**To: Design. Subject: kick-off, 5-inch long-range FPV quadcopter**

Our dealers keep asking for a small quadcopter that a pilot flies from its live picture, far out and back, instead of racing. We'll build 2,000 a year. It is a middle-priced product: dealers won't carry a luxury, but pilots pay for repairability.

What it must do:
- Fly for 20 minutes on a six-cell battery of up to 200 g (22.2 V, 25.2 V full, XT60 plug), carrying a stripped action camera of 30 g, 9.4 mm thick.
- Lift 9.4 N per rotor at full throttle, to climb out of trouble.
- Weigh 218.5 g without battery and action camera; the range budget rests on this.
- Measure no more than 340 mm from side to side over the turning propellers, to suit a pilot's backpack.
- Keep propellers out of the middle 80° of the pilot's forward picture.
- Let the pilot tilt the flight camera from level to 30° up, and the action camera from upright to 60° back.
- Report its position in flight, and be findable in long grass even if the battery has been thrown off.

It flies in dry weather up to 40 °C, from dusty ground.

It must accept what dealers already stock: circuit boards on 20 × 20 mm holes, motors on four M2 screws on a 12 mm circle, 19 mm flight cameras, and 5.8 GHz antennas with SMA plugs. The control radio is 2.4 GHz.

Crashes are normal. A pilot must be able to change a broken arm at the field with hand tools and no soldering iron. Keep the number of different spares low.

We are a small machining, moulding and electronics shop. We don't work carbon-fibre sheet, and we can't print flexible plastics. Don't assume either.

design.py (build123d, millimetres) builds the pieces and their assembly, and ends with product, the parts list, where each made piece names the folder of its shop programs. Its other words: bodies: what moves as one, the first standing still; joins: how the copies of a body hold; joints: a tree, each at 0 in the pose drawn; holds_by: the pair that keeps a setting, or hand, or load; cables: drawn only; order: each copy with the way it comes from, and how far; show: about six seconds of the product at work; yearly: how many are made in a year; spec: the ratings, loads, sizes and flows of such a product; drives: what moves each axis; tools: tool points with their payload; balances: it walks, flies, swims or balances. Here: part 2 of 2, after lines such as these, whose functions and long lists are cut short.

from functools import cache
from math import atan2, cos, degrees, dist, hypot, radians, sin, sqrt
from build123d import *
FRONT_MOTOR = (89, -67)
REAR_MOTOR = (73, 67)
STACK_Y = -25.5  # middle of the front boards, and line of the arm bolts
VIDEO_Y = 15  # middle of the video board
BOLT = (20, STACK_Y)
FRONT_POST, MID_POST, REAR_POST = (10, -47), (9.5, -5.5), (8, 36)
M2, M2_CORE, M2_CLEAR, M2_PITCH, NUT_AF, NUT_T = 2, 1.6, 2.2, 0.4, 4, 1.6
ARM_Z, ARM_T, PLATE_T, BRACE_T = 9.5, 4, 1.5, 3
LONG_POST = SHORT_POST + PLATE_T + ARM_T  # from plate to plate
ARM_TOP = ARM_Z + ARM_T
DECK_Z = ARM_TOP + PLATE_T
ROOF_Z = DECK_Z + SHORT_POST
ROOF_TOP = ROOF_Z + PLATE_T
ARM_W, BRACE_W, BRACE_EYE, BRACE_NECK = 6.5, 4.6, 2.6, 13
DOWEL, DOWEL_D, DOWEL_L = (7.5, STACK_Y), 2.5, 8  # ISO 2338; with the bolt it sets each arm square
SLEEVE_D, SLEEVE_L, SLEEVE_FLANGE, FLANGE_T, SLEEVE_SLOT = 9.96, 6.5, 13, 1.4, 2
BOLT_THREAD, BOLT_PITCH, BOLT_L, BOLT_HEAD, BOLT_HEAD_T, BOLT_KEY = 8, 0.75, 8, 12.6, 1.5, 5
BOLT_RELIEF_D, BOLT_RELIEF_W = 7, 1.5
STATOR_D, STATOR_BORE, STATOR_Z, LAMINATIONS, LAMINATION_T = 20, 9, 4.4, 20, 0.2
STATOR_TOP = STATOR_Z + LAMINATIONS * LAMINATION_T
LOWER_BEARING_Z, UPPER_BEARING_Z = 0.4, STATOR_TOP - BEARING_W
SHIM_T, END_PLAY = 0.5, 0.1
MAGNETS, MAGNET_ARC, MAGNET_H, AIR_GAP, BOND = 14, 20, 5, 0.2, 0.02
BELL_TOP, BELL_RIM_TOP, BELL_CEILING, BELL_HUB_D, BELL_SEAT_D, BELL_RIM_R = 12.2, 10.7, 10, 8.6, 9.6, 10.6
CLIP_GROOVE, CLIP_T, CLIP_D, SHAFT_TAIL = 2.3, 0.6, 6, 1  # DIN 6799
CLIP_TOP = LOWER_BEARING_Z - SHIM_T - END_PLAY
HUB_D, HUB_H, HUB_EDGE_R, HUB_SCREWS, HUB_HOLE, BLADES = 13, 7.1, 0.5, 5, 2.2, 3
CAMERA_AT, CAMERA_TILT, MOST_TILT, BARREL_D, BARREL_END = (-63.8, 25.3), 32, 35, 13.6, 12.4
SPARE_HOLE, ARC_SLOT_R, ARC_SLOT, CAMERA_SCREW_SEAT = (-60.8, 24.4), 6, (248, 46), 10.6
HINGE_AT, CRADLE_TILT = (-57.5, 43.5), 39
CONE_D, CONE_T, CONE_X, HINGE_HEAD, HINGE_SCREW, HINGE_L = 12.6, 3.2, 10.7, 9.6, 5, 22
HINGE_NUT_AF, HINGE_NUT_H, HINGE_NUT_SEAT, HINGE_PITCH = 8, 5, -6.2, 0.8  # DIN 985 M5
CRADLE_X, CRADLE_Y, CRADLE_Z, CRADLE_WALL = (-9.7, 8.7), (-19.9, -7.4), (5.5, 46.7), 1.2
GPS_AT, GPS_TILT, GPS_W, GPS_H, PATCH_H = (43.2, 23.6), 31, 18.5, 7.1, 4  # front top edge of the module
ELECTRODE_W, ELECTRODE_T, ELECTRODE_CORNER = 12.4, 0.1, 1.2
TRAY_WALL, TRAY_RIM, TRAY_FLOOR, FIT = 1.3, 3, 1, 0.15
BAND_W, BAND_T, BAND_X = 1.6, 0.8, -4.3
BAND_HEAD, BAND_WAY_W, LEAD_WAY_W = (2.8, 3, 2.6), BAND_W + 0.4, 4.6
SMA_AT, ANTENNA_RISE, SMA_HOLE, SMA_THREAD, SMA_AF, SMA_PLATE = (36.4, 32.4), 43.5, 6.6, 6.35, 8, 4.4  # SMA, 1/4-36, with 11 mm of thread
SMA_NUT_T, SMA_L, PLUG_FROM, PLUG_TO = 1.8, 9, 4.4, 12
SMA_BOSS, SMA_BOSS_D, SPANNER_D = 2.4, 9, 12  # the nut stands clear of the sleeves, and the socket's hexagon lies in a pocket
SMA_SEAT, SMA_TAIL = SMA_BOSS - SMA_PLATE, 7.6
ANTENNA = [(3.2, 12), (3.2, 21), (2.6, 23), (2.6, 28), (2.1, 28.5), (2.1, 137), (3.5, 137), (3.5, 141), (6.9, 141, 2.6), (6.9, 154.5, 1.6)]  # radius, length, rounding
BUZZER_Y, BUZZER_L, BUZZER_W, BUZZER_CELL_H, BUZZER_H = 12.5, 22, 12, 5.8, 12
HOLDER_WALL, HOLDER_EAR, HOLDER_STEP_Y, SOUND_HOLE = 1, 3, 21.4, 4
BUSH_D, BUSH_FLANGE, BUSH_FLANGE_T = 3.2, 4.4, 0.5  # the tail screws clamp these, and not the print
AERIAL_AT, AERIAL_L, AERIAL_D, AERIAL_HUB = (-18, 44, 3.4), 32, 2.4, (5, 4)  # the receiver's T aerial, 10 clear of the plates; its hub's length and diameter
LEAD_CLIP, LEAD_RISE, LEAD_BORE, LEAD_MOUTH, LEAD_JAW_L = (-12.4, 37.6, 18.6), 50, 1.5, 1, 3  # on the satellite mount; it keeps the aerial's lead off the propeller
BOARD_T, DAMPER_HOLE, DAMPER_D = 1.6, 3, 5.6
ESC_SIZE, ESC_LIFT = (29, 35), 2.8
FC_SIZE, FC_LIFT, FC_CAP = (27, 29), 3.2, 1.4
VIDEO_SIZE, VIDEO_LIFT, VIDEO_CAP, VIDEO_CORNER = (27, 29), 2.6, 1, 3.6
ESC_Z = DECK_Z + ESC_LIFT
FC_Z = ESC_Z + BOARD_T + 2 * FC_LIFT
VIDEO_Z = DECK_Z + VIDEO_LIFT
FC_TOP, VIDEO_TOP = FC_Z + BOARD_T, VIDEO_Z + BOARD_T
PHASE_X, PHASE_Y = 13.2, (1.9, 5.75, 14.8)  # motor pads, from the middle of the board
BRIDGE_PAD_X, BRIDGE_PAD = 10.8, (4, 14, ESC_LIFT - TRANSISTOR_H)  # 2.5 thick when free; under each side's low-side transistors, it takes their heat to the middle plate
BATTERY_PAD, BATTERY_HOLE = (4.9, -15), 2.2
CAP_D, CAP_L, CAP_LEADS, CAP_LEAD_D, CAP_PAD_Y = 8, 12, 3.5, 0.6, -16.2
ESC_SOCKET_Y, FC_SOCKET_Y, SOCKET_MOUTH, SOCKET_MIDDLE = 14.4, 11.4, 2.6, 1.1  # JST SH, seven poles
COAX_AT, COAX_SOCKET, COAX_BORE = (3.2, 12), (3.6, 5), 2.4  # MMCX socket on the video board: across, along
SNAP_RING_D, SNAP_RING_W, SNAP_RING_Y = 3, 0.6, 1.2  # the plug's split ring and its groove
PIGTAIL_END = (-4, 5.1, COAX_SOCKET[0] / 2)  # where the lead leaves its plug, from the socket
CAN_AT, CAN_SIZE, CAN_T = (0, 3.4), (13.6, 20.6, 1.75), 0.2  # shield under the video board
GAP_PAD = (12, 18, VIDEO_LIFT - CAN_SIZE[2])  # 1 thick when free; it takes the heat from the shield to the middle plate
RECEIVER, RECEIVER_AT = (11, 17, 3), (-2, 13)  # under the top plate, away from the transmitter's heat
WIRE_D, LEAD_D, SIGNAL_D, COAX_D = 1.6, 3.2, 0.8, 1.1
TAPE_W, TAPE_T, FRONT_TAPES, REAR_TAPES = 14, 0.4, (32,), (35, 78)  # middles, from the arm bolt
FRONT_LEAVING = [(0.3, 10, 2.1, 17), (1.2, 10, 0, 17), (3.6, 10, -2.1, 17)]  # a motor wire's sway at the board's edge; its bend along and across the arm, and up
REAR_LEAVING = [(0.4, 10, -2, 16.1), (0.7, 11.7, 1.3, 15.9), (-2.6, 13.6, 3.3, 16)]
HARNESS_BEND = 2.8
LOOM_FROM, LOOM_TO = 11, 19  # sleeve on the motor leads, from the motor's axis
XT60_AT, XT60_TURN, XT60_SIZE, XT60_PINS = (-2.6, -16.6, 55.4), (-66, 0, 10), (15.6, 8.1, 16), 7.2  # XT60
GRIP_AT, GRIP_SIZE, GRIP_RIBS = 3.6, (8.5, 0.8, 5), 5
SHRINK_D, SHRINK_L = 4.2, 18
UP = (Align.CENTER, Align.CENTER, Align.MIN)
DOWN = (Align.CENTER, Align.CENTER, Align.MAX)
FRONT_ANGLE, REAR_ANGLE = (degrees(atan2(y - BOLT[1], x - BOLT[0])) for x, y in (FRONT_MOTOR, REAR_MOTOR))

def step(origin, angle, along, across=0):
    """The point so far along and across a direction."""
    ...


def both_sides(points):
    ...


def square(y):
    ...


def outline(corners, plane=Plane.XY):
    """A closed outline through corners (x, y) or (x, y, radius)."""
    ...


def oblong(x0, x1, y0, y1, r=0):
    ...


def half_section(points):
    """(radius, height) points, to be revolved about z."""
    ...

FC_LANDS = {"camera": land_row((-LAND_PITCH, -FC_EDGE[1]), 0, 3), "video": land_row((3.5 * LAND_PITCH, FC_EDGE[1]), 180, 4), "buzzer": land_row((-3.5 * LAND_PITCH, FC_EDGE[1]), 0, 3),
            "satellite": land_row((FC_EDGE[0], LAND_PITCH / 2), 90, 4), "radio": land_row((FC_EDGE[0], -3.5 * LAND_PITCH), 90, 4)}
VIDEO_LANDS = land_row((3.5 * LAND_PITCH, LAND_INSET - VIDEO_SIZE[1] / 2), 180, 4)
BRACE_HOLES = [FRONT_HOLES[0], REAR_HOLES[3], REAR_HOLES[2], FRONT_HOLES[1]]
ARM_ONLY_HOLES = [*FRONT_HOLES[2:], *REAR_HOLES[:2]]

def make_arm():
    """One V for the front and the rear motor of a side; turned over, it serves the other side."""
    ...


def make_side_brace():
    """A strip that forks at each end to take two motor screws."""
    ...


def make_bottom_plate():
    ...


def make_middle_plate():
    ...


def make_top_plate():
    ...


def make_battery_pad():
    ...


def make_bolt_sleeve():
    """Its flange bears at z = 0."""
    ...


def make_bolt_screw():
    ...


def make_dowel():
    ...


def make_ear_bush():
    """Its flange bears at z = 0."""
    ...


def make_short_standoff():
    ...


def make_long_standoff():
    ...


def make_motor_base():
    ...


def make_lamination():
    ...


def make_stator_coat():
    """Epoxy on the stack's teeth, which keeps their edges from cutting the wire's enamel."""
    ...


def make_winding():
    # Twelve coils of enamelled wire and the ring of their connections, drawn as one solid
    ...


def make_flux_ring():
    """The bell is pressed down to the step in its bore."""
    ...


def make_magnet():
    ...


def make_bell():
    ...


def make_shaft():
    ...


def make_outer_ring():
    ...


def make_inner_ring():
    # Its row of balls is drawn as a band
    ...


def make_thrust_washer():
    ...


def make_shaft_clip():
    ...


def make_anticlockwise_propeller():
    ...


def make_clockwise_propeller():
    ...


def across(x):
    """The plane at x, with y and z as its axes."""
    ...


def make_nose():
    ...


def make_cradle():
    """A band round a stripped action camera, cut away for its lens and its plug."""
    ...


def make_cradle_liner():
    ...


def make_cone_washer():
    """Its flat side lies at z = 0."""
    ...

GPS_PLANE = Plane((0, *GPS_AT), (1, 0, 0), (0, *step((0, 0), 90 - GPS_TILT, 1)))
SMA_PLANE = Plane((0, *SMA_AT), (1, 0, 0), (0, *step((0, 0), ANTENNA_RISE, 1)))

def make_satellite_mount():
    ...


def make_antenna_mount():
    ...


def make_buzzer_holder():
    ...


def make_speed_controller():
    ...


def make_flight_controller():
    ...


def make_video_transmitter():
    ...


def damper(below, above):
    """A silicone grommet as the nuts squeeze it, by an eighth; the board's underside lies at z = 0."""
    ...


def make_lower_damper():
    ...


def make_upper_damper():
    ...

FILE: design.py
def make_video_damper():
    return damper(VIDEO_LIFT - NUT_T, VIDEO_CAP)


# ---------------------------------------------------------------- Bought units
def make_camera():
    """19 mm micro camera, from its pivot, looking along +z."""
    with BuildPart() as camera:
        extrude(outline(oblong(-9.5, 9.5, -9.5, 9.5, 2), Plane.XY.offset(-6)), 8.5)
        revolve(half_section([(0, 2.5), (6, 2.5), (6, 8), (BARREL_D / 2, 8), (BARREL_D / 2, BARREL_END, 0.5), (3.8, BARREL_END), (3.4, 11.4), (0, 11.4)]), Axis.Z)
        for side in (1, -1):
            with BuildSketch(across(side * 9.5)):
                Circle(M2 / 2)
            extrude(amount=-side * 4, mode=Mode.SUBTRACT)
    return camera.part


def make_camera_lens():
    with BuildPart() as lens:
        with BuildSketch(Plane.XZ):
            with BuildLine():
                RadiusArc((0, 12.3), (3.3, 11.4), 6.5)
                Polyline((3.3, 11.4), (0, 11.4), (0, 12.3))
            make_face()
        revolve(axis=Axis.Z)
    return lens.part


def make_satellite_receiver():
    with BuildPart() as module:
        extrude(outline(oblong(-GPS_W / 2, GPS_W / 2, 0, GPS_W, 0.5), Plane.XY.offset(-GPS_H)), GPS_H - PATCH_H)
    return module.part


def make_ceramic_patch():
    with BuildPart() as patch:
        extrude(outline(oblong(-GPS_W / 2, GPS_W / 2, 0, GPS_W, 1)), -PATCH_H)
    return patch.part


def make_patch_electrode():
    with BuildPart() as electrode:
        with BuildSketch() as square_patch:
            with Locations((0, GPS_W / 2)):
                Rectangle(ELECTRODE_W, ELECTRODE_W)
            chamfer(square_patch.vertices().sort_by(Axis((0, 0, 0), (1, 1, 0)))[::3], ELECTRODE_CORNER)
        extrude(amount=ELECTRODE_T)
        with Locations((0, GPS_W / 2, ELECTRODE_T)):  # the feed pin
            Cone(1.3, 0.8, 0.4, align=UP)
    return electrode.part


def make_satellite_band():
    front, rear, low = -FIT - TRAY_WALL, GPS_W + FIT + TRAY_WALL, -GPS_H - TRAY_FLOOR
    inside = [(front + 0.6, low), (rear, low), (rear, -TRAY_RIM), (GPS_W, 0), (GPS_W - 1, ELECTRODE_T), (1, ELECTRODE_T), (0, 0), (front + 0.6, -TRAY_RIM)]
    with BuildPart() as band:
        with BuildSketch(across(BAND_X)):
            Polygon(*inside, align=None)
            offset(amount=BAND_T)
            Polygon(*inside, align=None, mode=Mode.SUBTRACT)
        extrude(amount=BAND_W / 2, both=True)
        with Locations((BAND_X, GPS_W / 3, low)):
            Box(*BAND_HEAD, align=DOWN)
    return band.part


def make_buzzer():
    with BuildPart() as buzzer:
        extrude(outline(oblong(-BUZZER_W / 2, BUZZER_W / 2, 0, BUZZER_L, 2)), -BUZZER_CELL_H)
        with Locations((0, BUZZER_L - BUZZER_W / 2)):
            Cylinder(BUZZER_W / 2 - 0.1, BUZZER_H, align=DOWN)
    return buzzer.part


def make_receiver():
    with BuildPart() as receiver:
        Box(*RECEIVER, align=UP)
        fillet(receiver.edges().filter_by(Axis.Y), 1)
    return receiver.part


def make_receiver_aerial():
    with BuildPart() as aerial:
        Cylinder(AERIAL_D / 2, AERIAL_L, rotation=(0, 90, 0))
        Cylinder(AERIAL_HUB[1] / 2, AERIAL_HUB[0], rotation=(0, 90, 0))
        fillet(aerial.edges().filter_by(GeomType.CIRCLE).sort_by(Axis.X)[::5], AERIAL_D / 4)
    return aerial.part


def make_shield_can():
    """Its rim lies at z = 0, on the board's underside."""
    with BuildPart() as can:
        Box(*CAN_SIZE, align=DOWN)
        Box(CAN_SIZE[0] - 2 * CAN_T, CAN_SIZE[1] - 2 * CAN_T, CAN_SIZE[2] - CAN_T, align=DOWN, mode=Mode.SUBTRACT)
    return can.part


def make_gap_pad():
    with BuildPart() as pad:
        Box(*GAP_PAD, align=UP)
    return pad.part


def make_bridge_pad():
    with BuildPart() as pad:
        Box(*BRIDGE_PAD, align=UP)
    return pad.part


def make_pigtail_socket():
    """It stands on the board, and opens toward +y."""
    w, l = COAX_SOCKET
    with BuildPart() as socket:
        Box(w, l, w, align=UP)
        with Locations(Location((0, l / 2, w / 2), (-90, 0, 0))):
            Hole(COAX_BORE / 2, l / 2)
        with Locations(Location((0, SNAP_RING_Y, w / 2), (-90, 0, 0))):
            Cylinder(SNAP_RING_D / 2, SNAP_RING_W, mode=Mode.SUBTRACT)
    return socket.part


def make_pigtail_plug():
    """In the socket's coordinates; its lead leaves toward -x."""
    (x, y, z), w = PIGTAIL_END, COAX_SOCKET[0]
    with BuildPart() as plug:
        with Locations((0, y, z)):
            Box(w, w, w)
            chamfer(plug.edges(), 0.3)
            Cylinder(COAX_D, -x, align=UP, rotation=(0, -90, 0))
            Cylinder(COAX_BORE / 2, y, align=UP, rotation=(90, 0, 0))
        with Locations(Location((0, SNAP_RING_Y, z), (-90, 0, 0))):
            Cone(COAX_BORE / 2, SNAP_RING_D / 2, SNAP_RING_W)
    return plug.part


def hexagon(af, height, bore):
    with BuildPart() as nut:
        with BuildSketch():
            RegularPolygon(af / 2, 6, major_radius=False)
        extrude(amount=height)
        r, c = af / 2, af * 0.06
        revolve(half_section([(bore / 2, 0), (r - 0.05, 0), (r * 1.2, c), (r * 1.2, height - c), (r - 0.05, height), (bore / 2, height)]), Axis.Z, mode=Mode.INTERSECT)
    return nut.part


def make_antenna_socket():
    """Its hexagon bears at z = SMA_SEAT."""
    tail = SMA_SEAT - SMA_TAIL
    with BuildPart() as socket:
        with Locations((0, 0, SMA_SEAT - 2)):
            add(hexagon(SMA_AF, 2, 1))
        revolve(half_section([(0, tail), (1.5, tail), (2.1, tail + 2), (2.1, SMA_SEAT), (SMA_THREAD / 2, SMA_SEAT), (SMA_THREAD / 2, SMA_L), (0, SMA_L)]), Axis.Z)
    return socket.part


def make_socket_nut():
    return hexagon(SMA_AF, SMA_NUT_T, SMA_THREAD)


def make_antenna_plug():
    with BuildPart() as plug:
        with Locations((0, 0, PLUG_FROM + 1.4)):
            add(hexagon(SMA_AF, PLUG_TO - PLUG_FROM - 1.4, SMA_THREAD))
        revolve(half_section([(SMA_THREAD / 2, PLUG_FROM), (3.9, PLUG_FROM), (3.9, PLUG_TO), (0, PLUG_TO), (0, SMA_L), (SMA_THREAD / 2, SMA_L)]), Axis.Z)
    return plug.part


def make_antenna():
    with BuildPart() as antenna:
        revolve(half_section([(0, ANTENNA[0][1]), *ANTENNA, (0, ANTENNA[-1][1])]), Axis.Z)
    return antenna.part


def make_battery_plug():
    w, h, l = XT60_SIZE
    shell = lambda wall: [(w / 2 - wall, h / 2 - wall, 0.5), (2.6 - w / 2 + wall / 2, h / 2 - wall), (wall - w / 2, 1.5 - wall / 2), (wall - w / 2, wall / 2 - 1.5), (2.6 - w / 2 + wall / 2, wall - h / 2), (w / 2 - wall, wall - h / 2, 0.5)]
    with BuildPart() as plug:
        extrude(outline(shell(0)), l)
        extrude(outline(shell(0.8), Plane.XY.offset(l)), -8, mode=Mode.SUBTRACT)
        with Locations((0, h / 2, GRIP_AT), (0, -h / 2, GRIP_AT)):  # ribbed finger grips
            Box(*GRIP_SIZE, mode=Mode.SUBTRACT)
        pitch = GRIP_SIZE[2] / (GRIP_RIBS + 1)
        with Locations(*[(0, side * (h - GRIP_SIZE[1]) / 2, GRIP_AT + (k - (GRIP_RIBS - 1) / 2) * pitch) for side in (1, -1) for k in range(GRIP_RIBS)]):
            Box(GRIP_SIZE[0], GRIP_SIZE[1] / 2, pitch / 2)
        with GridLocations(XT60_PINS, 0, 2, 1):
            Hole(1.75)
            Cylinder(2.1, 3, align=UP, mode=Mode.SUBTRACT)
    return plug.part


def make_plug_pin():
    with BuildPart() as pin:
        revolve(half_section([(0, 0), (LEAD_D / 2, 0), (LEAD_D / 2, -4), (2.1, -4), (2.1, 0), (2.1, 3), (1.75, 3), (1.75, XT60_SIZE[2] - 1.5, 0.8), (0, XT60_SIZE[2] - 1.5)]), Axis.Z)
    return pin.part


def make_lead_sleeve():
    with BuildPart() as sleeve:
        revolve(half_section([(LEAD_D / 2, -4), (2.1, -4), (2.1, 0), (2.6, 0), (2.6, -4.2), (SHRINK_D / 2, -5.5), (SHRINK_D / 2, -SHRINK_L), (LEAD_D / 2, -SHRINK_L)]), Axis.Z)
    return sleeve.part


def make_capacitor():
    """Lying along y; its leads end under the board's pads."""
    front = -ESC_SIZE[1] / 2 - 1
    with BuildPart() as capacitor:
        with Locations((0, front - CAP_L / 2, -CAP_LEAD_D / 2)):
            Cylinder(CAP_D / 2, CAP_L, rotation=(90, 0, 0))
        fillet(capacitor.edges().filter_by(GeomType.CIRCLE), 0.6)
        with BuildSketch(Plane.XZ.offset(-front)):
            with Locations(*both_sides([(CAP_LEADS / 2, -CAP_LEAD_D / 2)])):
                Circle(CAP_LEAD_D / 2)
        extrude(amount=front - CAP_PAD_Y - 0.6)
    return capacitor.part


def make_tape_wrap():
    """Round the arm and its three wires; the arm's top lies at z = 0."""
    inside = both_sides([(ARM_W / 2, -ARM_T), (ARM_W / 2, 0), (1.5 * WIRE_D, WIRE_D + 0.05)])
    with BuildPart() as tape:
        with BuildSketch(across(0)):
            Polygon(*inside, align=None)
            offset(amount=TAPE_T)
            Polygon(*inside, align=None, mode=Mode.SUBTRACT)
        extrude(amount=TAPE_W / 2, both=True)
    return tape.part


def make_loom_sleeve():
    with BuildPart() as sleeve:
        with BuildSketch(across(-LOOM_TO)):
            with Locations((0, WIRE_D / 2 + TAPE_T)):
                RectangleRounded(3 * WIRE_D + 0.1 + 2 * TAPE_T, WIRE_D + 2 * TAPE_T, 0.9)
                SlotOverall(3 * WIRE_D + 0.1, WIRE_D + 0.05, mode=Mode.SUBTRACT)
        extrude(amount=LOOM_TO - LOOM_FROM)
    return sleeve.part


def socket_screw(d, head, key, key_depth, length):
    """head: its half section, from the shank up to the axis."""
    with BuildPart() as screw:
        revolve(half_section([(0, -length), (d * 0.38, -length), (d / 2, d * 0.12 - length), *head]), Axis.Z)
        with BuildSketch(Plane.XY.offset(head[-1][1])):
            RegularPolygon(key / 2, 6, major_radius=False)
        extrude(amount=-key_depth, mode=Mode.SUBTRACT)
    return screw.part


@cache
def make_cap_screw(length):
    return socket_screw(M2, [(M2 / 2, 0), (1.9, 0), (1.9, 2, 0.2), (0, 2)], 1.5, 1.1, length)


@cache
def make_button_screw(length):
    return socket_screw(M2, [(M2 / 2, 0), (1.75, 0), (1.75, 1.3, 0.9), (0, 1.3)], 1.3, 0.9, length)


def make_hinge_screw():
    r, head = HINGE_SCREW / 2, HINGE_HEAD / 2
    return socket_screw(HINGE_SCREW, [(r, r - head - 0.2), (head, -0.2), (head, 0), (0, 0)], 3, 2, HINGE_L)


def lock_nut(d, af, flats, height):
    with BuildPart() as nut:
        add(hexagon(af, flats, d))
        revolve(half_section([(d / 2, flats), (af * 0.47, flats), (af * 0.47, height, (height - flats) / 2), (d / 2, height)]), Axis.Z)
    return nut.part


def make_hinge_nut():
    return lock_nut(HINGE_SCREW, HINGE_NUT_AF, 3.2, HINGE_NUT_H)


def make_board_nut():
    return lock_nut(M2, NUT_AF, NUT_T, 2.2)


def make_stack_nut():
    return hexagon(NUT_AF, NUT_T, M2)


# ---------------------------------------------------------------- Places
ROTORS = [  # name, place, direction of the limb, hand, angle of the first blade
    ("front left", FRONT_MOTOR, FRONT_ANGLE, -1, 90),
    ("front right", (-FRONT_MOTOR[0], FRONT_MOTOR[1]), 180 - FRONT_ANGLE, 1, -44),
    ("rear right", (-REAR_MOTOR[0], REAR_MOTOR[1]), 180 - REAR_ANGLE, -1, 192),
    ("rear left", REAR_MOTOR, REAR_ANGLE, 1, 247)]
STATORS = [Location((*at, ARM_TOP), limb) for _, at, limb, _, _ in ROTORS]
BELLS = [Location((*at, ARM_TOP), blade - 90 * (hand < 0)) for _, at, _, hand, blade in ROTORS]
PROPELLERS = [Location((*at, ARM_TOP + BELL_TOP), blade) for _, at, _, _, blade in ROTORS]
TAPES = [Location((*step((BOLT[0] if at[0] > 0 else -BOLT[0], BOLT[1]), limb, s), ARM_TOP), limb) for _, at, limb, _, _ in ROTORS for s in (FRONT_TAPES if at[1] < 0 else REAR_TAPES)]
CAMERA = Location((0, *CAMERA_AT), (90 - CAMERA_TILT, 0, 0))
CRADLE = Location((0, *HINGE_AT), (-CRADLE_TILT, 0, 0))
XT60 = Location(XT60_AT, XT60_TURN[2]) * Rot(XT60_TURN[0], 0, 0)
PIGTAIL = Location((COAX_AT[0], VIDEO_Y + COAX_AT[1], VIDEO_TOP))
BELOW = Rot(180, 0, 0)


def at_height(points, z):
    return [Location((x, y, z)) for x, y in both_sides(points)]


if __name__ == "__main__":
    arm, brace, sleeve, bolt, short_post, long_post = make_arm(), make_side_brace(), make_bolt_sleeve(), make_bolt_screw(), make_short_standoff(), make_long_standoff()
    base, lamination, winding, ring, magnet, bell, shaft = make_motor_base(), make_lamination(), make_winding(), make_flux_ring(), make_magnet(), make_bell(), make_shaft()

    coat, outer, inner, washer, clip = make_stator_coat(), make_outer_ring(), make_inner_ring(), make_thrust_washer(), make_shaft_clip()
    clockwise, anticlockwise = make_clockwise_propeller(), make_anticlockwise_propeller()
    lower_damper, upper_damper, video_damper, nut = make_lower_damper(), make_upper_damper(), make_video_damper(), make_board_nut()
    tape, loom, pin, shrink, dowel, bush = make_tape_wrap(), make_loom_sleeve(), make_plug_pin(), make_lead_sleeve(), make_dowel(), make_ear_bush()
    assembly = Compound(children=[
        Location((0, 0, ARM_Z)) * arm,  # Arm-1
        Location((0, 0, ARM_TOP), (0, 180, 0)) * arm,  # Arm-2
        Location((0, 0, ARM_Z - BRACE_T)) * brace,  # Side brace-1
        Location((0, 0, ARM_Z), (0, 180, 0)) * brace,  # Side brace-2
        Location((0, 0, ARM_Z - PLATE_T)) * make_bottom_plate(),  # Bottom plate-1
        Location((0, 0, ARM_TOP)) * make_middle_plate(),  # Middle plate-1
        Location((0, 0, ROOF_Z)) * make_top_plate(),  # Top plate-1
        Location((0, 0, ROOF_TOP)) * make_battery_pad(),  # Battery pad-1
        *[p * sleeve for p in at_height([BOLT], ARM_Z - PLATE_T)],  # Bolt sleeve
        *[p * bolt for p in at_height([BOLT], DECK_Z)],  # Bolt screw
        *[p * dowel for p in at_height([DOWEL], ARM_Z + (ARM_T - DOWEL_L) / 2)],  # Dowel
        *[p * short_post for p in at_height([MID_POST], DECK_Z) + at_height([REAR_POST], DECK_Z)],  # Short standoff
        *[p * long_post for p in at_height([FRONT_POST], ROOF_Z - LONG_POST)],  # Long standoff
        *[p * make_button_screw(6) for p in at_height([FRONT_POST, MID_POST, REAR_POST], ROOF_TOP)],  # Top screw
        *[p * BELOW * make_button_screw(6) for p in at_height([FRONT_POST], ARM_Z - PLATE_T) + at_height([MID_POST], ARM_TOP)],  # Standoff screw
        *[p * bush for p in at_height([REAR_POST], ARM_TOP - HOLDER_EAR)],  # Ear bush
        *[p * BELOW * make_button_screw(10) for p in at_height([REAR_POST], ARM_TOP - HOLDER_EAR - BUSH_FLANGE_T)],  # Tail screw
        *[p * base for p in STATORS],  # Motor base
        *[p * Pos(Z=STATOR_Z + k * LAMINATION_T) * lamination for p in STATORS for k in range(LAMINATIONS)],  # Lamination
        *[p * coat for p in STATORS],  # Stator coat
        *[p * winding for p in STATORS],  # Winding
        *[p * Pos(Z=z) * outer for p in STATORS for z in (LOWER_BEARING_Z, UPPER_BEARING_Z)],  # Bearing outer ring
        *[p * Pos(Z=z) * inner for p in BELLS for z in (LOWER_BEARING_Z, UPPER_BEARING_Z)],  # Bearing inner ring
        *[p * Pos(Z=z) * washer for p in BELLS for z in (LOWER_BEARING_Z - SHIM_T, STATOR_TOP)],  # Thrust washer
        *[p * Pos(Z=CLIP_TOP - CLIP_T) * clip for p in BELLS],  # Shaft clip
        *[p * shaft for p in BELLS],  # Shaft
        *[p * bell for p in BELLS],  # Bell
        *[p * ring for p in BELLS],  # Flux ring
        *[p * Rot(Z=k * 360 / MAGNETS) * magnet for p in BELLS for k in range(MAGNETS)],  # Magnet
        *[p * clockwise for p in PROPELLERS[0::2]],  # Clockwise propeller
        *[p * anticlockwise for p in PROPELLERS[1::2]],  # Anticlockwise propeller
        *[p * Pos(side * HUB_SCREWS / 2, 0, BELL_TOP + HUB_H) * make_cap_screw(10) for p in BELLS for side in (1, -1)],  # Propeller screw
        *[p * BELOW * make_button_screw(6) for p in at_height(ARM_ONLY_HOLES, ARM_Z)],  # Motor screw
        *[p * BELOW * make_button_screw(9) for p in at_height(BRACE_HOLES, ARM_Z - BRACE_T)],  # Brace screw
        *[p * tape for p in TAPES],  # Tape wrap
        *[p * loom for p in STATORS],  # Loom sleeve
        make_nose(),  # Nose-1
        CAMERA * make_camera(),  # Camera-1
        CAMERA * make_camera_lens(),  # Camera lens-1
        *[Location((side * CAMERA_SCREW_SEAT, *CAMERA_AT), (0, side * 90, 0)) * make_cap_screw(4) for side in (1, -1)],  # Camera screw
        CRADLE * make_cradle(),  # Cradle-1
        CRADLE * make_cradle_liner(),  # Cradle liner-1
        Location((CONE_X - CONE_T, *HINGE_AT), (0, 90, 0)) * make_cone_washer(),  # Cone washer-1
        Location((CONE_X + 0.1, *HINGE_AT), (0, 90, 0)) * make_hinge_screw(),  # Hinge screw-1
        across(HINGE_NUT_SEAT).location * Pos(*HINGE_AT) * BELOW * make_hinge_nut(),  # Hinge nut-1
        Location((0, STACK_Y, ESC_Z)) * make_speed_controller(),  # Speed controller-1
        Location((0, STACK_Y, FC_Z)) * make_flight_controller(),  # Flight controller-1
        Location((0, VIDEO_Y, VIDEO_Z)) * make_video_transmitter(),  # Video transmitter-1
        Location((0, STACK_Y, ESC_Z)) * make_capacitor(),  # Capacitor-1
        *[p * make_bridge_pad() for p in at_height([(BRIDGE_PAD_X, STACK_Y)], DECK_Z)],  # Bridge pad
        Location((CAN_AT[0], VIDEO_Y + CAN_AT[1], VIDEO_Z)) * make_shield_can(),  # Shield can-1
        Location((CAN_AT[0], VIDEO_Y + CAN_AT[1], DECK_Z)) * make_gap_pad(),  # Gap pad-1
        PIGTAIL * make_pigtail_socket(),  # Pigtail socket-1
        PIGTAIL * make_pigtail_plug(),  # Pigtail plug-1
        Location((*RECEIVER_AT, ROOF_Z - RECEIVER[2])) * make_receiver(),  # Receiver-1
        Location(AERIAL_AT) * make_receiver_aerial(),  # Receiver aerial-1
        *[Location((*p, ESC_Z)) * lower_damper for p in square(STACK_Y)],  # Lower damper
        *[Location((*p, FC_Z)) * upper_damper for p in square(STACK_Y)],  # Upper damper
        *[Location((*p, VIDEO_Z)) * video_damper for p in square(VIDEO_Y)],  # Video damper
        *[Location((*p, ARM_TOP)) * BELOW * make_button_screw(18) for p in square(STACK_Y)],  # Stack screw
        *[Location((*p, DECK_Z)) * make_stack_nut() for p in square(STACK_Y) + square(VIDEO_Y)],  # Stack nut
        *[Location((*p, ARM_TOP)) * BELOW * make_button_screw(10) for p in square(VIDEO_Y)],  # Video screw
        *[Location((*p, z + BOARD_T)) * nut for y, z in ((STACK_Y, FC_Z + FC_CAP), (VIDEO_Y, VIDEO_Z + VIDEO_CAP)) for p in square(y)],  # Board nut
        make_satellite_mount(),  # Satellite mount-1
        GPS_PLANE.location * make_satellite_receiver(),  # Satellite receiver-1
        GPS_PLANE.location * make_ceramic_patch(),  # Ceramic patch-1
        GPS_PLANE.location * make_patch_electrode(),  # Patch electrode-1
        GPS_PLANE.location * make_satellite_band(),  # Satellite band-1
        make_antenna_mount(),  # Antenna mount-1
        SMA_PLANE.location * make_antenna_socket(),  # Antenna socket-1
        SMA_PLANE.offset(SMA_BOSS).location * make_socket_nut(),  # Socket nut-1
        SMA_PLANE.location * make_antenna_plug(),  # Antenna plug-1
        SMA_PLANE.location * make_antenna(),  # Antenna-1
        make_buzzer_holder(),  # Buzzer holder-1
        Location((0, BUZZER_Y, ARM_TOP)) * make_buzzer(),  # Buzzer-1
        XT60 * make_battery_plug(),  # Battery plug-1
        *[XT60 * Pos(X=side * XT60_PINS / 2) * pin for side in (1, -1)],  # Plug pin
        XT60 * Pos(X=XT60_PINS / 2) * shrink,  # Red sleeve-1
        XT60 * Pos(X=-XT60_PINS / 2) * shrink,  # Black sleeve-1
    ])


# ---------------------------------------------------------------- Product
def copies(name, count, first=1):
    return [f"{name}-{k}" for k in range(first, first + count)]


def of_motor(name, k, each=1):
    return copies(name, each, k * each + 1)


def thread(male, d, pitch, z0, z1, x=0, y=0):
    return {"male": male, "d": d, "pitch": pitch, "from": [x, y, z0], "to": [x, y, z1]}


def screw(length, head="button"):
    return {"bought": f"{head} head socket screw M2x{length}, steel 12.9, with nylon locking patch", "material": "steel", "finish": "blackened steel", "threads": [thread(True, M2, M2_PITCH, 0, -length)]}


def made(folder, material, finish, **more):
    return {"folder": folder, "material": material, "finish": finish, **more}


def bought(name, material, finish, grams, **more):
    return {"bought": name, "material": material, "finish": finish, "grams": grams, **more}


def put(names, way=None, travel=30, **more):
    return {"put": names if isinstance(names, list) else [names], **({"from": list(way), "travel": travel} if way else {}), **more}


def way_of(place, axis):
    """A direction of a placed piece, in the product's frame."""
    return list((place * Pos(*axis)).position - place.position)


def point_of(place, *point):
    return list((place * Pos(*point)).position)


TOP, BOTTOM, LEFT, RIGHT, FORE, AFT = (0, 0, 1), (0, 0, -1), (1, 0, 0), (-1, 0, 0), (0, -1, 0), (0, 1, 0)
PROPELLER_OF = ["Clockwise propeller-1", "Anticlockwise propeller-1", "Clockwise propeller-2", "Anticlockwise propeller-2"]
ARM_OF = ["Arm-1", "Arm-2", "Arm-2", "Arm-1"]
TAPED_ARMS = [ARM_OF[k] for k, (_, at, *_) in enumerate(ROTORS) for _ in (FRONT_TAPES if at[1] < 0 else REAR_TAPES)]
ALONG_ANTENNA, OFF_TRAY = tuple(SMA_PLANE.z_dir), tuple(GPS_PLANE.z_dir)


def rotor_body(k):
    return [*(f"{name}-{k + 1}" for name in ("Bell", "Shaft", "Flux ring", "Shaft clip")), *of_motor("Magnet", k, MAGNETS), *of_motor("Bearing inner ring", k, 2),
            *of_motor("Thrust washer", k, 2), *of_motor("Propeller screw", k, 2), PROPELLER_OF[k]]


def motor_joins(k):
    base, coat, bell, ring, shaft = (f"{name}-{k + 1}" for name in ("Motor base", "Stator coat", "Bell", "Flux ring", "Shaft"))
    return [*([name, base, "glue"] for name in of_motor("Lamination", k, LAMINATIONS)), *([name, base, "glue"] for name in of_motor("Bearing outer ring", k, 2)),
            [coat, of_motor("Lamination", k, LAMINATIONS)[-1], "glue"],  # sprayed on the whole stack and baked
            [f"Winding-{k + 1}", coat, "tie"], [bell, ring, "press"], [shaft, bell, "press"],
            *([name, ring, "glue"] for name in of_motor("Magnet", k, MAGNETS)), [f"Shaft clip-{k + 1}", shaft, "snap"]]


def motor_steps(k):
    n = k + 1
    (low_outer, high_outer), (low_inner, high_inner), (low_washer, high_washer) = (of_motor(name, k, 2) for name in ("Bearing outer ring", "Bearing inner ring", "Thrust washer"))
    return [
        {"group": f"rotor {n}", "steps": [put(f"Flux ring-{n}"), put(f"Bell-{n}", TOP), put(of_motor("Magnet", k, MAGNETS), BOTTOM), put(f"Shaft-{n}", BOTTOM), put(high_washer, BOTTOM)]},
        {"group": f"motor {n}", "steps": [put(f"Motor base-{n}"), put([low_outer, low_inner], BOTTOM), put([high_outer, high_inner], TOP),
                                          *(put(name, TOP) for name in of_motor("Lamination", k, LAMINATIONS)),
                                          put(f"Stator coat-{n}", in_place="poured"),  # sprayed
                                          put(f"Winding-{n}", in_place="wound"),
                                          put(f"@rotor {n}", TOP), put(low_washer, BOTTOM), put(f"Shaft clip-{n}", way_of(BELLS[k], RIGHT), 15)]},
        put(f"@motor {n}", TOP)]


THREE_WIRES, FOUR_WIRES = ["red", "black", "yellow"], ["red", "black", "yellow", "white"]  # plus, ground, signals
INSULATION = {"black": "black", "red": "#e03422", "yellow": "#e8c828", "white": "#eeeeee"}


def cable(d, colour, points):
    """points: (x, y, z) on the frame, or (body, (x, y, z)); each heads from the one before it to the one after it."""
    stops = [p if isinstance(p[0], str) else ("frame", p) for p in points]
    at = [Vector(*p) for _, p in stops]
    return {"d": d, "finish": f"{INSULATION[colour]} plastic", "through": [[body, list(at[k]), list((at[min(k + 1, len(at) - 1)] - at[max(k - 1, 0)]).normalized())] for k, (body, _) in enumerate(stops)]}


def phase_wire(k, lane):
    """Lane 0 is the wire nearest the arm bolt's line, 2 the farthest."""
    _, (x, y), _, _, _ = ROTORS[k]
    side, end = (1 if x > 0 else -1), (1 if y > 0 else -1)
    motor, angle = (abs(x), y), REAR_ANGLE if y > 0 else FRONT_ANGLE
    off, z, pad_y = end * (lane - 1) * WIRE_D, ARM_TOP + WIRE_D / 2 + 0.02, STACK_Y + end * PHASE_Y[lane]
    tapes, (sway, along, beside, up) = (REAR_TAPES, REAR_LEAVING[lane]) if y > 0 else (FRONT_TAPES, FRONT_LEAVING[lane])
    points = [(PHASE_X, pad_y, ESC_Z + BOARD_T + WIRE_D / 2), (17.5, pad_y + sway, ESC_Z + 2), (*step(BOLT, angle, along, beside), up),
              (*step(BOLT, angle, tapes[0] - TAPE_W / 2 - 5, off), z), (*step(BOLT, angle, tapes[0] - TAPE_W / 2, off), z), (*step(BOLT, angle, tapes[-1] + TAPE_W / 2, off), z),
              (*step(motor, angle, -LOOM_TO, off), z + TAPE_T), (*step(motor, angle, -LOOM_FROM, off), z + TAPE_T), (*step(motor, angle, -7.5, off * 0.9), ARM_TOP + 2.2)]
    return cable(WIRE_D, "black", [(side * px, py, pz) for px, py, pz in points])


def battery_lead(side, colour):
    pin, x, y = side * XT60_PINS / 2, side * BATTERY_PAD[0], STACK_Y + BATTERY_PAD[1]
    return cable(LEAD_D, colour, [(x, y, ESC_Z + BOARD_T + 1), (side * 3.8, -43.7, 23.9), (side * 2, -46.7, 31.9), (side * 2.6, -44.6, 40.1), point_of(XT60, pin, 0, -SHRINK_L - 4), point_of(XT60, pin, 0, -SHRINK_L), point_of(XT60, pin, 0, 0)])


def lead(name, colours, way, ends=None):
    """Wires from a row of the flight controller's pads, side by side along a way, to a unit or to the pads in ends."""
    lands = [(x, STACK_Y + y, FC_TOP + SIGNAL_D / 2) for x, y in FC_LANDS[name]]
    pitch = (SIGNAL_D + 0.05) * (-1 if lands[-1][0] < lands[0][0] else 1)
    wires = []
    for k, colour in enumerate(colours):
        lane = [(*body, (x + pitch * (k - (len(colours) - 1) / 2), y, z)) for *body, (x, y, z) in (p if isinstance(p[0], str) else ("frame", p) for p in way)]
        wires.append(cable(SIGNAL_D, colour, [lands[k], *lane, *([ends[k]] if ends else [])]))
    return wires


def harness_wire(k, colour):
    x, low, high = 3 - k, ESC_Z + BOARD_T + SOCKET_MIDDLE, FC_Z - SOCKET_MIDDLE
    mouth = STACK_Y + ESC_SOCKET_Y + SOCKET_MOUTH
    loop = [(x, *step((mouth + HARNESS_BEND, low + HARNESS_BEND - 0.2), angle, HARNESS_BEND)) for angle in range(-90, 91, 45)]
    return cable(SIGNAL_D, colour, [(x, STACK_Y + ESC_SOCKET_Y, low), (x, mouth, low), *loop, (x, STACK_Y + FC_SOCKET_Y + SOCKET_MOUTH, high), (x, STACK_Y + FC_SOCKET_Y, high)])


CARBON = ("aluminium 7075-T6", "#2c2c2e anodised")
LIGHT_CARBON = "phenolic laminate"
PRINT = ("PA12", "#232325 plastic")
RED, PURPLE, BLACK = "#c8201e anodised", "#8a2a86 anodised", "black anodised"
ALLOY, SOLDER_MASK = "aluminium 7075-T6", "#c0231c plastic"
BEARING_UNIT = "shielded ball bearing 683ZZ, 3 x 7 x 3"
CAMERA_UNIT = "analog micro camera 19 x 19, 1200 lines, 5 V, with plug and brass M2 inserts"
SATELLITE_UNIT = "satellite receiver 18.5 x 18.5 x 7.1, 5 V"
ANTENNA_UNIT = "antenna 5.8 GHz, right-hand circular, 150 mm, SMA plug"
PLUG_UNIT = "XT60 male battery plug, 60 A"
SMA_PITCH = 25.4 / 36
THRUST = 9.4  # N a rotor at 30,000 rpm, from the usual thrust coefficient of 0.11

product = {
    "name": "Five-inch long-range FPV quadcopter",
    "yearly": 2000,
    "pieces": {
        "Arm": made("arm", *CARBON),
        "Side brace": made("side_brace", LIGHT_CARBON, "#4a4848 plastic"),
        "Bottom plate": made("bottom_plate", *CARBON),
        "Middle plate": made("middle_plate", *CARBON),
        "Top plate": made("top_plate", LIGHT_CARBON, "#2c2c2e plastic"),
        "Battery pad": made("battery_pad", "rubber EPDM", "black rubber"),
        "Bolt sleeve": made("bolt_sleeve", ALLOY, RED, threads=[thread(False, BOLT_THREAD, BOLT_PITCH, -FLANGE_T, SLEEVE_L)]),
        "Bolt screw": made("bolt_screw", ALLOY, RED, threads=[thread(True, BOLT_THREAD, BOLT_PITCH, -BOLT_RELIEF_W, -BOLT_L)]),
        "Short standoff": made("short_standoff", ALLOY, BLACK),
        "Long standoff": made("long_standoff", ALLOY, BLACK),
        "Ear bush": made("ear_bush", ALLOY, BLACK),
        "Motor base": made("motor_base", ALLOY, PURPLE),
        "Lamination": made("lamination", "electrical steel M270-35A", "dark grey steel"),
        "Shaft": made("shaft", "stainless steel 420", "stainless steel"),
        "Bell": made("bell", ALLOY, PURPLE),
        "Flux ring": made("flux_ring", "mild steel S235", "blackened steel"),
        "Clockwise propeller": made("clockwise_propeller", "PC", "#a39c96 clear"),
        "Anticlockwise propeller": made("anticlockwise_propeller", "PC", "#a39c96 clear"),
        "Nose": made("nose", *PRINT),
        "Cradle": made("cradle", *PRINT),
        "Satellite mount": made("satellite_mount", *PRINT),
        "Antenna mount": made("antenna_mount", *PRINT),
        "Buzzer holder": made("buzzer_holder", *PRINT),
        "Cone washer": made("cone_washer", ALLOY, RED),
        "Speed controller": made("speed_controller", "FR4", SOLDER_MASK),
        "Flight controller": made("flight_controller", "FR4", SOLDER_MASK),
        "Video transmitter": made("video_transmitter", "FR4", SOLDER_MASK),
        "Stator coat": bought("insulating epoxy resin, 0.1 thick", "epoxy resin", "#3f8a5a paint", 0.08),
        "Winding": bought("enamelled copper wire 0.28 mm, class 220, wound to 12 motor coils, 1800 KV", "copper wire", "copper", 2.4),
        "Magnet": bought("arc magnet N52SH, 150 C, 20.4 x 22.4 x 5, for a 14-pole motor", "neodymium", "nickel", 0.137),
        "Bearing outer ring": bought(BEARING_UNIT, "steel", "steel", 0.22),
        "Bearing inner ring": bought(BEARING_UNIT, "steel", "steel", 0.2),
        "Thrust washer": bought("brass shim washer 3 x 4.3 x 0.5", "brass", "brass", 0.03),
        "Shaft clip": {"bought": "DIN6799 2.3"},
        "Dowel": {"bought": "ISO2338 2.5x8"},
        "Propeller screw": screw(10, "cap"), "Camera screw": screw(4, "cap"),  # ISO 4762
        "Top screw": screw(6), "Standoff screw": screw(6), "Motor screw": screw(6),
        "Tail screw": screw(10), "Brace screw": screw(9), "Video screw": screw(10), "Stack screw": screw(18),
        "Stack nut": {"bought": "ISO4032 M2"},
        "Board nut": {"bought": "ISO10511 M2", "finish": "blackened steel"},
        "Hinge screw": bought("countersunk socket screw DIN 7991 M5x22", "steel", "blackened steel", 3.6, threads=[thread(True, HINGE_SCREW, HINGE_PITCH, -3, -HINGE_L)]),
        "Hinge nut": bought("nylon-insert lock nut DIN 985 M5", "steel", "steel", 1.2, threads=[thread(False, HINGE_SCREW, HINGE_PITCH, 0, HINGE_NUT_H)]),
        "Lower damper": bought("silicone board grommet M2, 6.6 high when free", "silicone", "#e8302e rubber", 0.12),
        "Upper damper": bought("silicone board grommet M2, 6.8 high when free", "silicone", "#e8302e rubber", 0.12),
        "Video damper": bought("silicone board grommet M2, 3.9 high when free", "silicone", "black rubber", 0.08),
        "Capacitor": bought("low-ESR electrolytic capacitor 220 uF 35 V, 8 x 12", "aluminium", "black plastic", 1.1),
        "Receiver": bought("radio receiver 2.4 GHz with U.FL socket, 5 V, sleeved", "FR4", "#b04848 plastic", 0.8),
        "Receiver aerial": bought("miniature T dipole 2.4 GHz, 32 long, with 46 mm U.FL lead", "coaxial cable, PVC sleeve", "black plastic", 0.7),
        "Shield can": bought("board shield can 13.6 x 20.6 x 1.75, tinned brass 0.2", "brass", "tin", 0.65),
        "Gap pad": bought("self-adhesive thermal gap pad 12 x 18 x 1, 6 W/mK", "silicone", "#9aa0a8 rubber", 0.6),
        "Bridge pad": bought("self-adhesive thermal gap pad 4 x 14 x 2.5, 6 W/mK", "silicone", "black rubber", 0.4),
        "Pigtail socket": bought("MMCX right-angle board socket, 50 ohm", "brass", "gold", 0.35),
        "Pigtail plug": bought("MMCX right-angle plug, crimped on the pigtail", "brass", "gold", 0.4),
        "Cradle liner": bought("self-adhesive EPDM foam tape 10 x 1.5, cut to 20", "foam", "black rubber", 0.05),
        "Camera": bought(CAMERA_UNIT, "ABS", "black plastic", 7, threads=[{"male": False, "d": M2, "pitch": M2_PITCH, "from": [side * 9.5, 0, 0], "to": [side * 5.5, 0, 0]} for side in (1, -1)]),
        "Camera lens": bought(CAMERA_UNIT, "glass", "#14141c plastic", 0.1),
        "Satellite receiver": bought(SATELLITE_UNIT, "FR4", "steel", 2.4),
        "Ceramic patch": bought(SATELLITE_UNIT, "ceramic", "#d99a74 paint", 6.9),
        "Patch electrode": bought(SATELLITE_UNIT, "silver", "#e6e0d4 paint", 0.1),
        "Satellite band": bought("miniature cable tie 1.6 x 100", "PA6", "black plastic", 0.1),
        "Buzzer": bought("finder buzzer 5 V with its own cell, 22 x 12 x 12", "ABS", "black plastic", 4),
        "Antenna socket": bought("SMA bulkhead socket with pigtail", "brass", "gold", 3, threads=[thread(True, SMA_THREAD, SMA_PITCH, SMA_SEAT, SMA_L)]),
        "Socket nut": bought("SMA panel nut 1/4-36", "brass", "gold", 0.35, threads=[thread(False, SMA_THREAD, SMA_PITCH, 0, SMA_NUT_T)]),
        "Antenna plug": bought(ANTENNA_UNIT, "brass", "gold", 2.2, threads=[thread(False, SMA_THREAD, SMA_PITCH, PLUG_FROM, SMA_L)]),
        "Antenna": bought(ANTENNA_UNIT, "coaxial cable, ABS cap", "black plastic", 8),
        "Battery plug": bought(PLUG_UNIT, "PA6", "#f5d23c plastic", 1.2),
        "Plug pin": bought(PLUG_UNIT, "brass", "gold", 1.1),
        "Red sleeve": bought("heat-shrink sleeve 5 mm, red", "polyolefin", "#e0484a plastic", 0.15),
        "Black sleeve": bought("heat-shrink sleeve 5 mm, black", "polyolefin", "black plastic", 0.15),
        "Loom sleeve": bought("heat-shrink sleeve 4 mm, black", "polyolefin", "black plastic", 0.05),
        "Tape wrap": bought("adhesive cloth tape, 14 mm", "fabric", "#303030 fabric", 0.12),
    },
    "bodies": {"frame": ["Middle plate-1"], **{f"{name} rotor": rotor_body(k) for k, (name, *_) in enumerate(ROTORS)}, "cradle": ["Cradle-1", "Cradle liner-1"], "camera": ["Camera-1", "Camera lens-1", *copies("Camera screw", 2)]},
    "joins": [
        *(join for k in range(len(ROTORS)) for join in motor_joins(k)),
        ["Battery pad-1", "Top plate-1", "glue"], ["Receiver-1", "Top plate-1", "glue"], ["Cradle liner-1", "Cradle-1", "glue"], ["Gap pad-1", "Shield can-1", "glue"],  # double-sided tape
        *([pad, "Middle plate-1", "glue"] for pad in copies("Bridge pad", 2)),  # by their own adhesive
        ["Capacitor-1", "Speed controller-1", "solder"], ["Shield can-1", "Video transmitter-1", "solder"], ["Pigtail socket-1", "Video transmitter-1", "solder"],
        ["Dowel-1", "Arm-1", "press"], ["Dowel-2", "Arm-2", "press"], ["Receiver aerial-1", "Buzzer holder-1", "snap"], ["Pigtail plug-1", "Pigtail socket-1", "snap"],
        ["Hinge nut-1", "Nose-1", "press"], *([post, "Nose-1", "press"] for post in copies("Long standoff", 2)),
        *([post, mount, "press"] for post in copies("Short standoff", 2, 3) for mount in ("Satellite mount-1", "Antenna mount-1")),
        *([f"Tape wrap-{k + 1}", arm, "glue"] for k, arm in enumerate(TAPED_ARMS)), ["Satellite band-1", "Satellite mount-1", "tie"],
        ["Red sleeve-1", "Plug pin-1", "press"], ["Black sleeve-1", "Plug pin-2", "press"],  # shrunk on by heat
    ],
    "joints": [
        *({"name": f"{name} rotor", "type": "hinge", "on": "frame", "moves": f"{name} rotor", "at": [*at, ARM_TOP + UPPER_BEARING_Z], "axis": [0, 0, hand]} for name, at, _, hand, _ in ROTORS),
        {"name": "cradle", "type": "hinge", "on": "frame", "moves": "cradle", "at": [0, *HINGE_AT], "axis": [-1, 0, 0], "range": [-CRADLE_TILT, 37], "holds_by": ["Cradle-1", "Nose-1"]},
        {"name": "camera tilt", "type": "hinge", "on": "frame", "moves": "camera", "at": [0, *CAMERA_AT], "axis": [-1, 0, 0], "range": [-CAMERA_TILT, MOST_TILT - CAMERA_TILT], "holds_by": ["Camera-1", "Nose-1"]},
    ],
    # 1800 rpm/V is 5.3 mN m/A; 10 A steady, 17 A peak and 30,000 rpm under load are estimates for this size of motor.
    # At 10 A the winding loses 34 W and the stack under 2 W: the wire stands at about 140 C in the propeller's wash, and the magnets cooler.
    "drives": [{"joint": f"{name} rotor", "by": [f"Winding-{k + 1}", of_motor("Magnet", k, MAGNETS)[0]], "rated": 0.053, "peak": 0.09, "speed": 180000} for k, (name, *_) in enumerate(ROTORS)],
    "tools": [{"on": "Cradle-1", "at": point_of(CRADLE, 0, sum(CRADLE_Y) / 2, sum(CRADLE_Z) / 2), "payload_kg": 0.03},
              {"on": "Battery pad-1", "at": [0, 0, ROOF_TOP + 18], "payload_kg": 0.2}],  # the battery, which the pilot straps on
    "balances": True,

    # Battery, 22.2 V (25.2 V full), 30 A steady and 60 A in bursts, where the flight controller caps the total: XT60 and two 16 AWG leads to the speed controller and its capacitor. There is no fuse or switch: the radio disarms, and pulling the plug isolates.
    #   A 26 V suppressor diode on each board clamps the spikes; the converters are 36 V parts and the bridges 40 V.
    #   Each motor: one channel of the speed controller, 17 A peak, three 24 AWG wires. Its position is sensed from the back voltage. Four motors at 10 A and three quarters of the voltage draw the 30 A.
    #   Harness: battery, ground and the shunt's current signal up to the flight controller; four throttle signals down.
    # 5 V, 3 A rated and 0.4 A used, from the flight controller: camera (with video), satellite receiver and radio receiver (a serial port each), buzzer (one output). The radio receiver's coaxial lead runs to its aerial.
    # 9 V, 2 A rated and 0.6 A used, from the flight controller: video transmitter (with video and a control wire); its pigtail runs to the antenna socket.
    "cables": [
        *(phase_wire(k, lane) for k in range(len(ROTORS)) for lane in range(3)),
        battery_lead(1, "red"), battery_lead(-1, "black"),
        *(harness_wire(k, colour) for k, colour in enumerate(["red", "black", "yellow", "white", "white", "white", "white"])),
        # The camera's lead hangs in a loop, 2.6 longer than its tilt needs; the tilt is set once, and the lead has no clamp.
        *lead("camera", THREE_WIRES, [(0, -41.7, 28.6), (0, -44.8, 27), (0, -47.1, 22.9), (0, -50.9, 22.5), ("camera", point_of(CAMERA, 0, 5, -9)), ("camera", point_of(CAMERA, 0, 5, -6))]),
        *lead("video", FOUR_WIRES, [(4, -8.5, 28), (4.6, -3.5, 25), (4.4, -1, 21)], [(x, VIDEO_Y + y, VIDEO_TOP + SIGNAL_D / 2) for x, y in VIDEO_LANDS]),
        *lead("buzzer", THREE_WIRES, [(-4.4, -8.5, 27.8), (-4.4, -4, 24), (-3.2, -1.6, 17.5), (-2, 1.5, 13.6), (0, 8, ARM_TOP - 1.5), (0, BUZZER_Y, ARM_TOP - 1.5)]),
        *lead("satellite", FOUR_WIRES, [(6.8, -18.6, 30), (4.4, -12.5, 30.8), (4.6, -2, 30), (3.2, 8, 27.6), (-0.6, 17, 23.4), (-3, 25, 20.9), (-2.6, 30, 20), (-0.8, 33, 18.2), (0, REAR_POST[1], 17.8), point_of(GPS_PLANE.location, 0, 0, 1.2 - GPS_H)]),
        *lead("radio", FOUR_WIRES, [(6.5, -25.1, 30.5), (1.4, -17.2, 31.1), (-0.8, -9, 30), (-1.6, -4, 30.5), (RECEIVER_AT[0], 1, 33), (RECEIVER_AT[0], RECEIVER_AT[1] - RECEIVER[1] / 2, ROOF_Z - RECEIVER[2] / 2)]),
        cable(COAX_D, "black", [point_of(PIGTAIL, *PIGTAIL_END), (-4.6, 31.4, 22.2), (-6.8, 26.6, 24.2), (-7.2, 16, 24), (-5, 7, 24), (1, 4, 24), (6.4, 8, 23.6), (6.4, 16, 23.2), (2.4, 24, 23.6), point_of(SMA_PLANE.location, 0, 0, SMA_SEAT - SMA_TAIL)]),
        # The aerial's lead is too short to reach the propeller, and a clip on the satellite mount holds it; it is plugged to the receiver before the top plate goes on.
        cable(COAX_D, "black", [(*AERIAL_AT[:2], AERIAL_AT[2] + AERIAL_HUB[1] / 2), (-16.7, 43.2, 9.8), (-13.4, 41, 14), LEAD_CLIP, (-12.2, 31.6, 25.4), (-7, 27.4, 31.2), (-3, 24.6, 33.2),
                                (RECEIVER_AT[0], RECEIVER_AT[1] + RECEIVER[1] / 2, ROOF_Z - RECEIVER[2] / 2)]),
    ],
    "order": [
        put("Middle plate-1"), put(copies("Stack screw", 4) + copies("Video screw", 4), BOTTOM), put(copies("Stack nut", 8), TOP),
        *(step for n in (1, 2) for step in ({"group": f"arm {n}", "steps": [put(f"Arm-{n}"), put(f"Dowel-{n}", TOP)]}, put(f"@arm {n}", BOTTOM))), put("Bottom plate-1", BOTTOM),
        put(copies("Bolt sleeve", 2), BOTTOM), put(copies("Bolt screw", 2), TOP),
        put(copies("Short standoff", 4), TOP), put(copies("Standoff screw", 2, 3), BOTTOM),
        {"group": "buzzer", "steps": [put("Buzzer holder-1"), put("Buzzer-1", TOP)]}, put("@buzzer", BOTTOM),
        put(copies("Ear bush", 2), BOTTOM), put(copies("Tail screw", 2), BOTTOM),
        *(step for k in range(len(ROTORS)) for step in motor_steps(k)),
        put(copies("Motor screw", 8), BOTTOM), put(copies("Side brace", 2), BOTTOM), put(copies("Brace screw", 8), BOTTOM),
        put(copies("Bridge pad", 2), TOP),
        {"group": "speed controller", "steps": [put("Speed controller-1"), put(copies("Lower damper", 4), TOP), put("Capacitor-1", FORE)]}, put("@speed controller", TOP),
        put(copies("Loom sleeve", 4), in_place="threaded"), put(copies("Tape wrap", len(TAPES)), in_place="wound"),
        {"group": "flight controller", "steps": [put("Flight controller-1"), put(copies("Upper damper", 4), TOP)]}, put("@flight controller", TOP),
        {"group": "transmitter", "steps": [put("Video transmitter-1"), put("Shield can-1", BOTTOM), put("Gap pad-1", BOTTOM), put("Pigtail socket-1", TOP), put("Pigtail plug-1", AFT, 10), put(copies("Video damper", 4), TOP)]},
        put("@transmitter", TOP), put(copies("Board nut", 8), TOP),
        {"group": "nose", "steps": [put("Nose-1"), put(["Camera-1", "Camera lens-1"], path=[[0, 4, -4], [0, 0, -40]]), put("Camera screw-1", LEFT), put("Camera screw-2", RIGHT), put(copies("Long standoff", 2), TOP, 40), put("Hinge nut-1", RIGHT)]},
        put("@nose", FORE, 50), put(copies("Standoff screw", 2), BOTTOM),
        {"group": "satellite", "steps": [put("Satellite mount-1"), put(["Satellite receiver-1", "Ceramic patch-1", "Patch electrode-1"], OFF_TRAY), put("Satellite band-1", in_place="tied")]}, put("@satellite", TOP, 40),
        {"group": "antenna mount", "steps": [put("Antenna mount-1"), put("Antenna socket-1", [-v for v in ALONG_ANTENNA]), put("Socket nut-1", ALONG_ANTENNA)]}, put("@antenna mount", TOP),
        {"group": "top plate", "steps": [put("Top plate-1"), put("Receiver-1", BOTTOM)]}, put("@top plate", path=[[0, 0, 2], [0, 0.4, 2], [0, 0, 40]]), put(copies("Top screw", 6), TOP), put("Battery pad-1", TOP),
        put("Receiver aerial-1", AFT, 15),
        put(["Battery plug-1", *copies("Plug pin", 2)], TOP), put(["Red sleeve-1", "Black sleeve-1"], way_of(XT60, BOTTOM), 5),
        {"group": "cradle", "steps": [put("Cradle-1"), put("Cradle liner-1", path=[[0, -2, 2], [30, 0, 0]])]}, put("@cradle", TOP), put("Cone washer-1", LEFT), put("Hinge screw-1", LEFT),
        put(["Antenna plug-1", "Antenna-1"], ALONG_ANTENNA),
        put(PROPELLER_OF, TOP), put(copies("Propeller screw", 8), TOP),
    ],
    "show": [
        {"move": {"cradle": -30, "camera tilt": -18}, "seconds": 1},
        {"move": {"cradle": 0, "camera tilt": 0}, "seconds": 1},
        {"move": {f"{name} rotor": 360 for name, *_ in ROTORS}, "seconds": 1.2, "steady": True},
        {"move": {f"{name} rotor": 2880 for name, *_ in ROTORS}, "seconds": 3, "steady": True},
    ],
    "spec": {"grams": 218.5, "volts": 22.2, "size": [307, None, None], "mates": [["Middle plate-1", "holes 20"], ["Arm-1", "PCD 12"]],
             "loads": [{"on": f"Motor base-{k + 1}", "newtons": THRUST, "way": list(TOP)} for k in range(len(ROTORS))]},
}
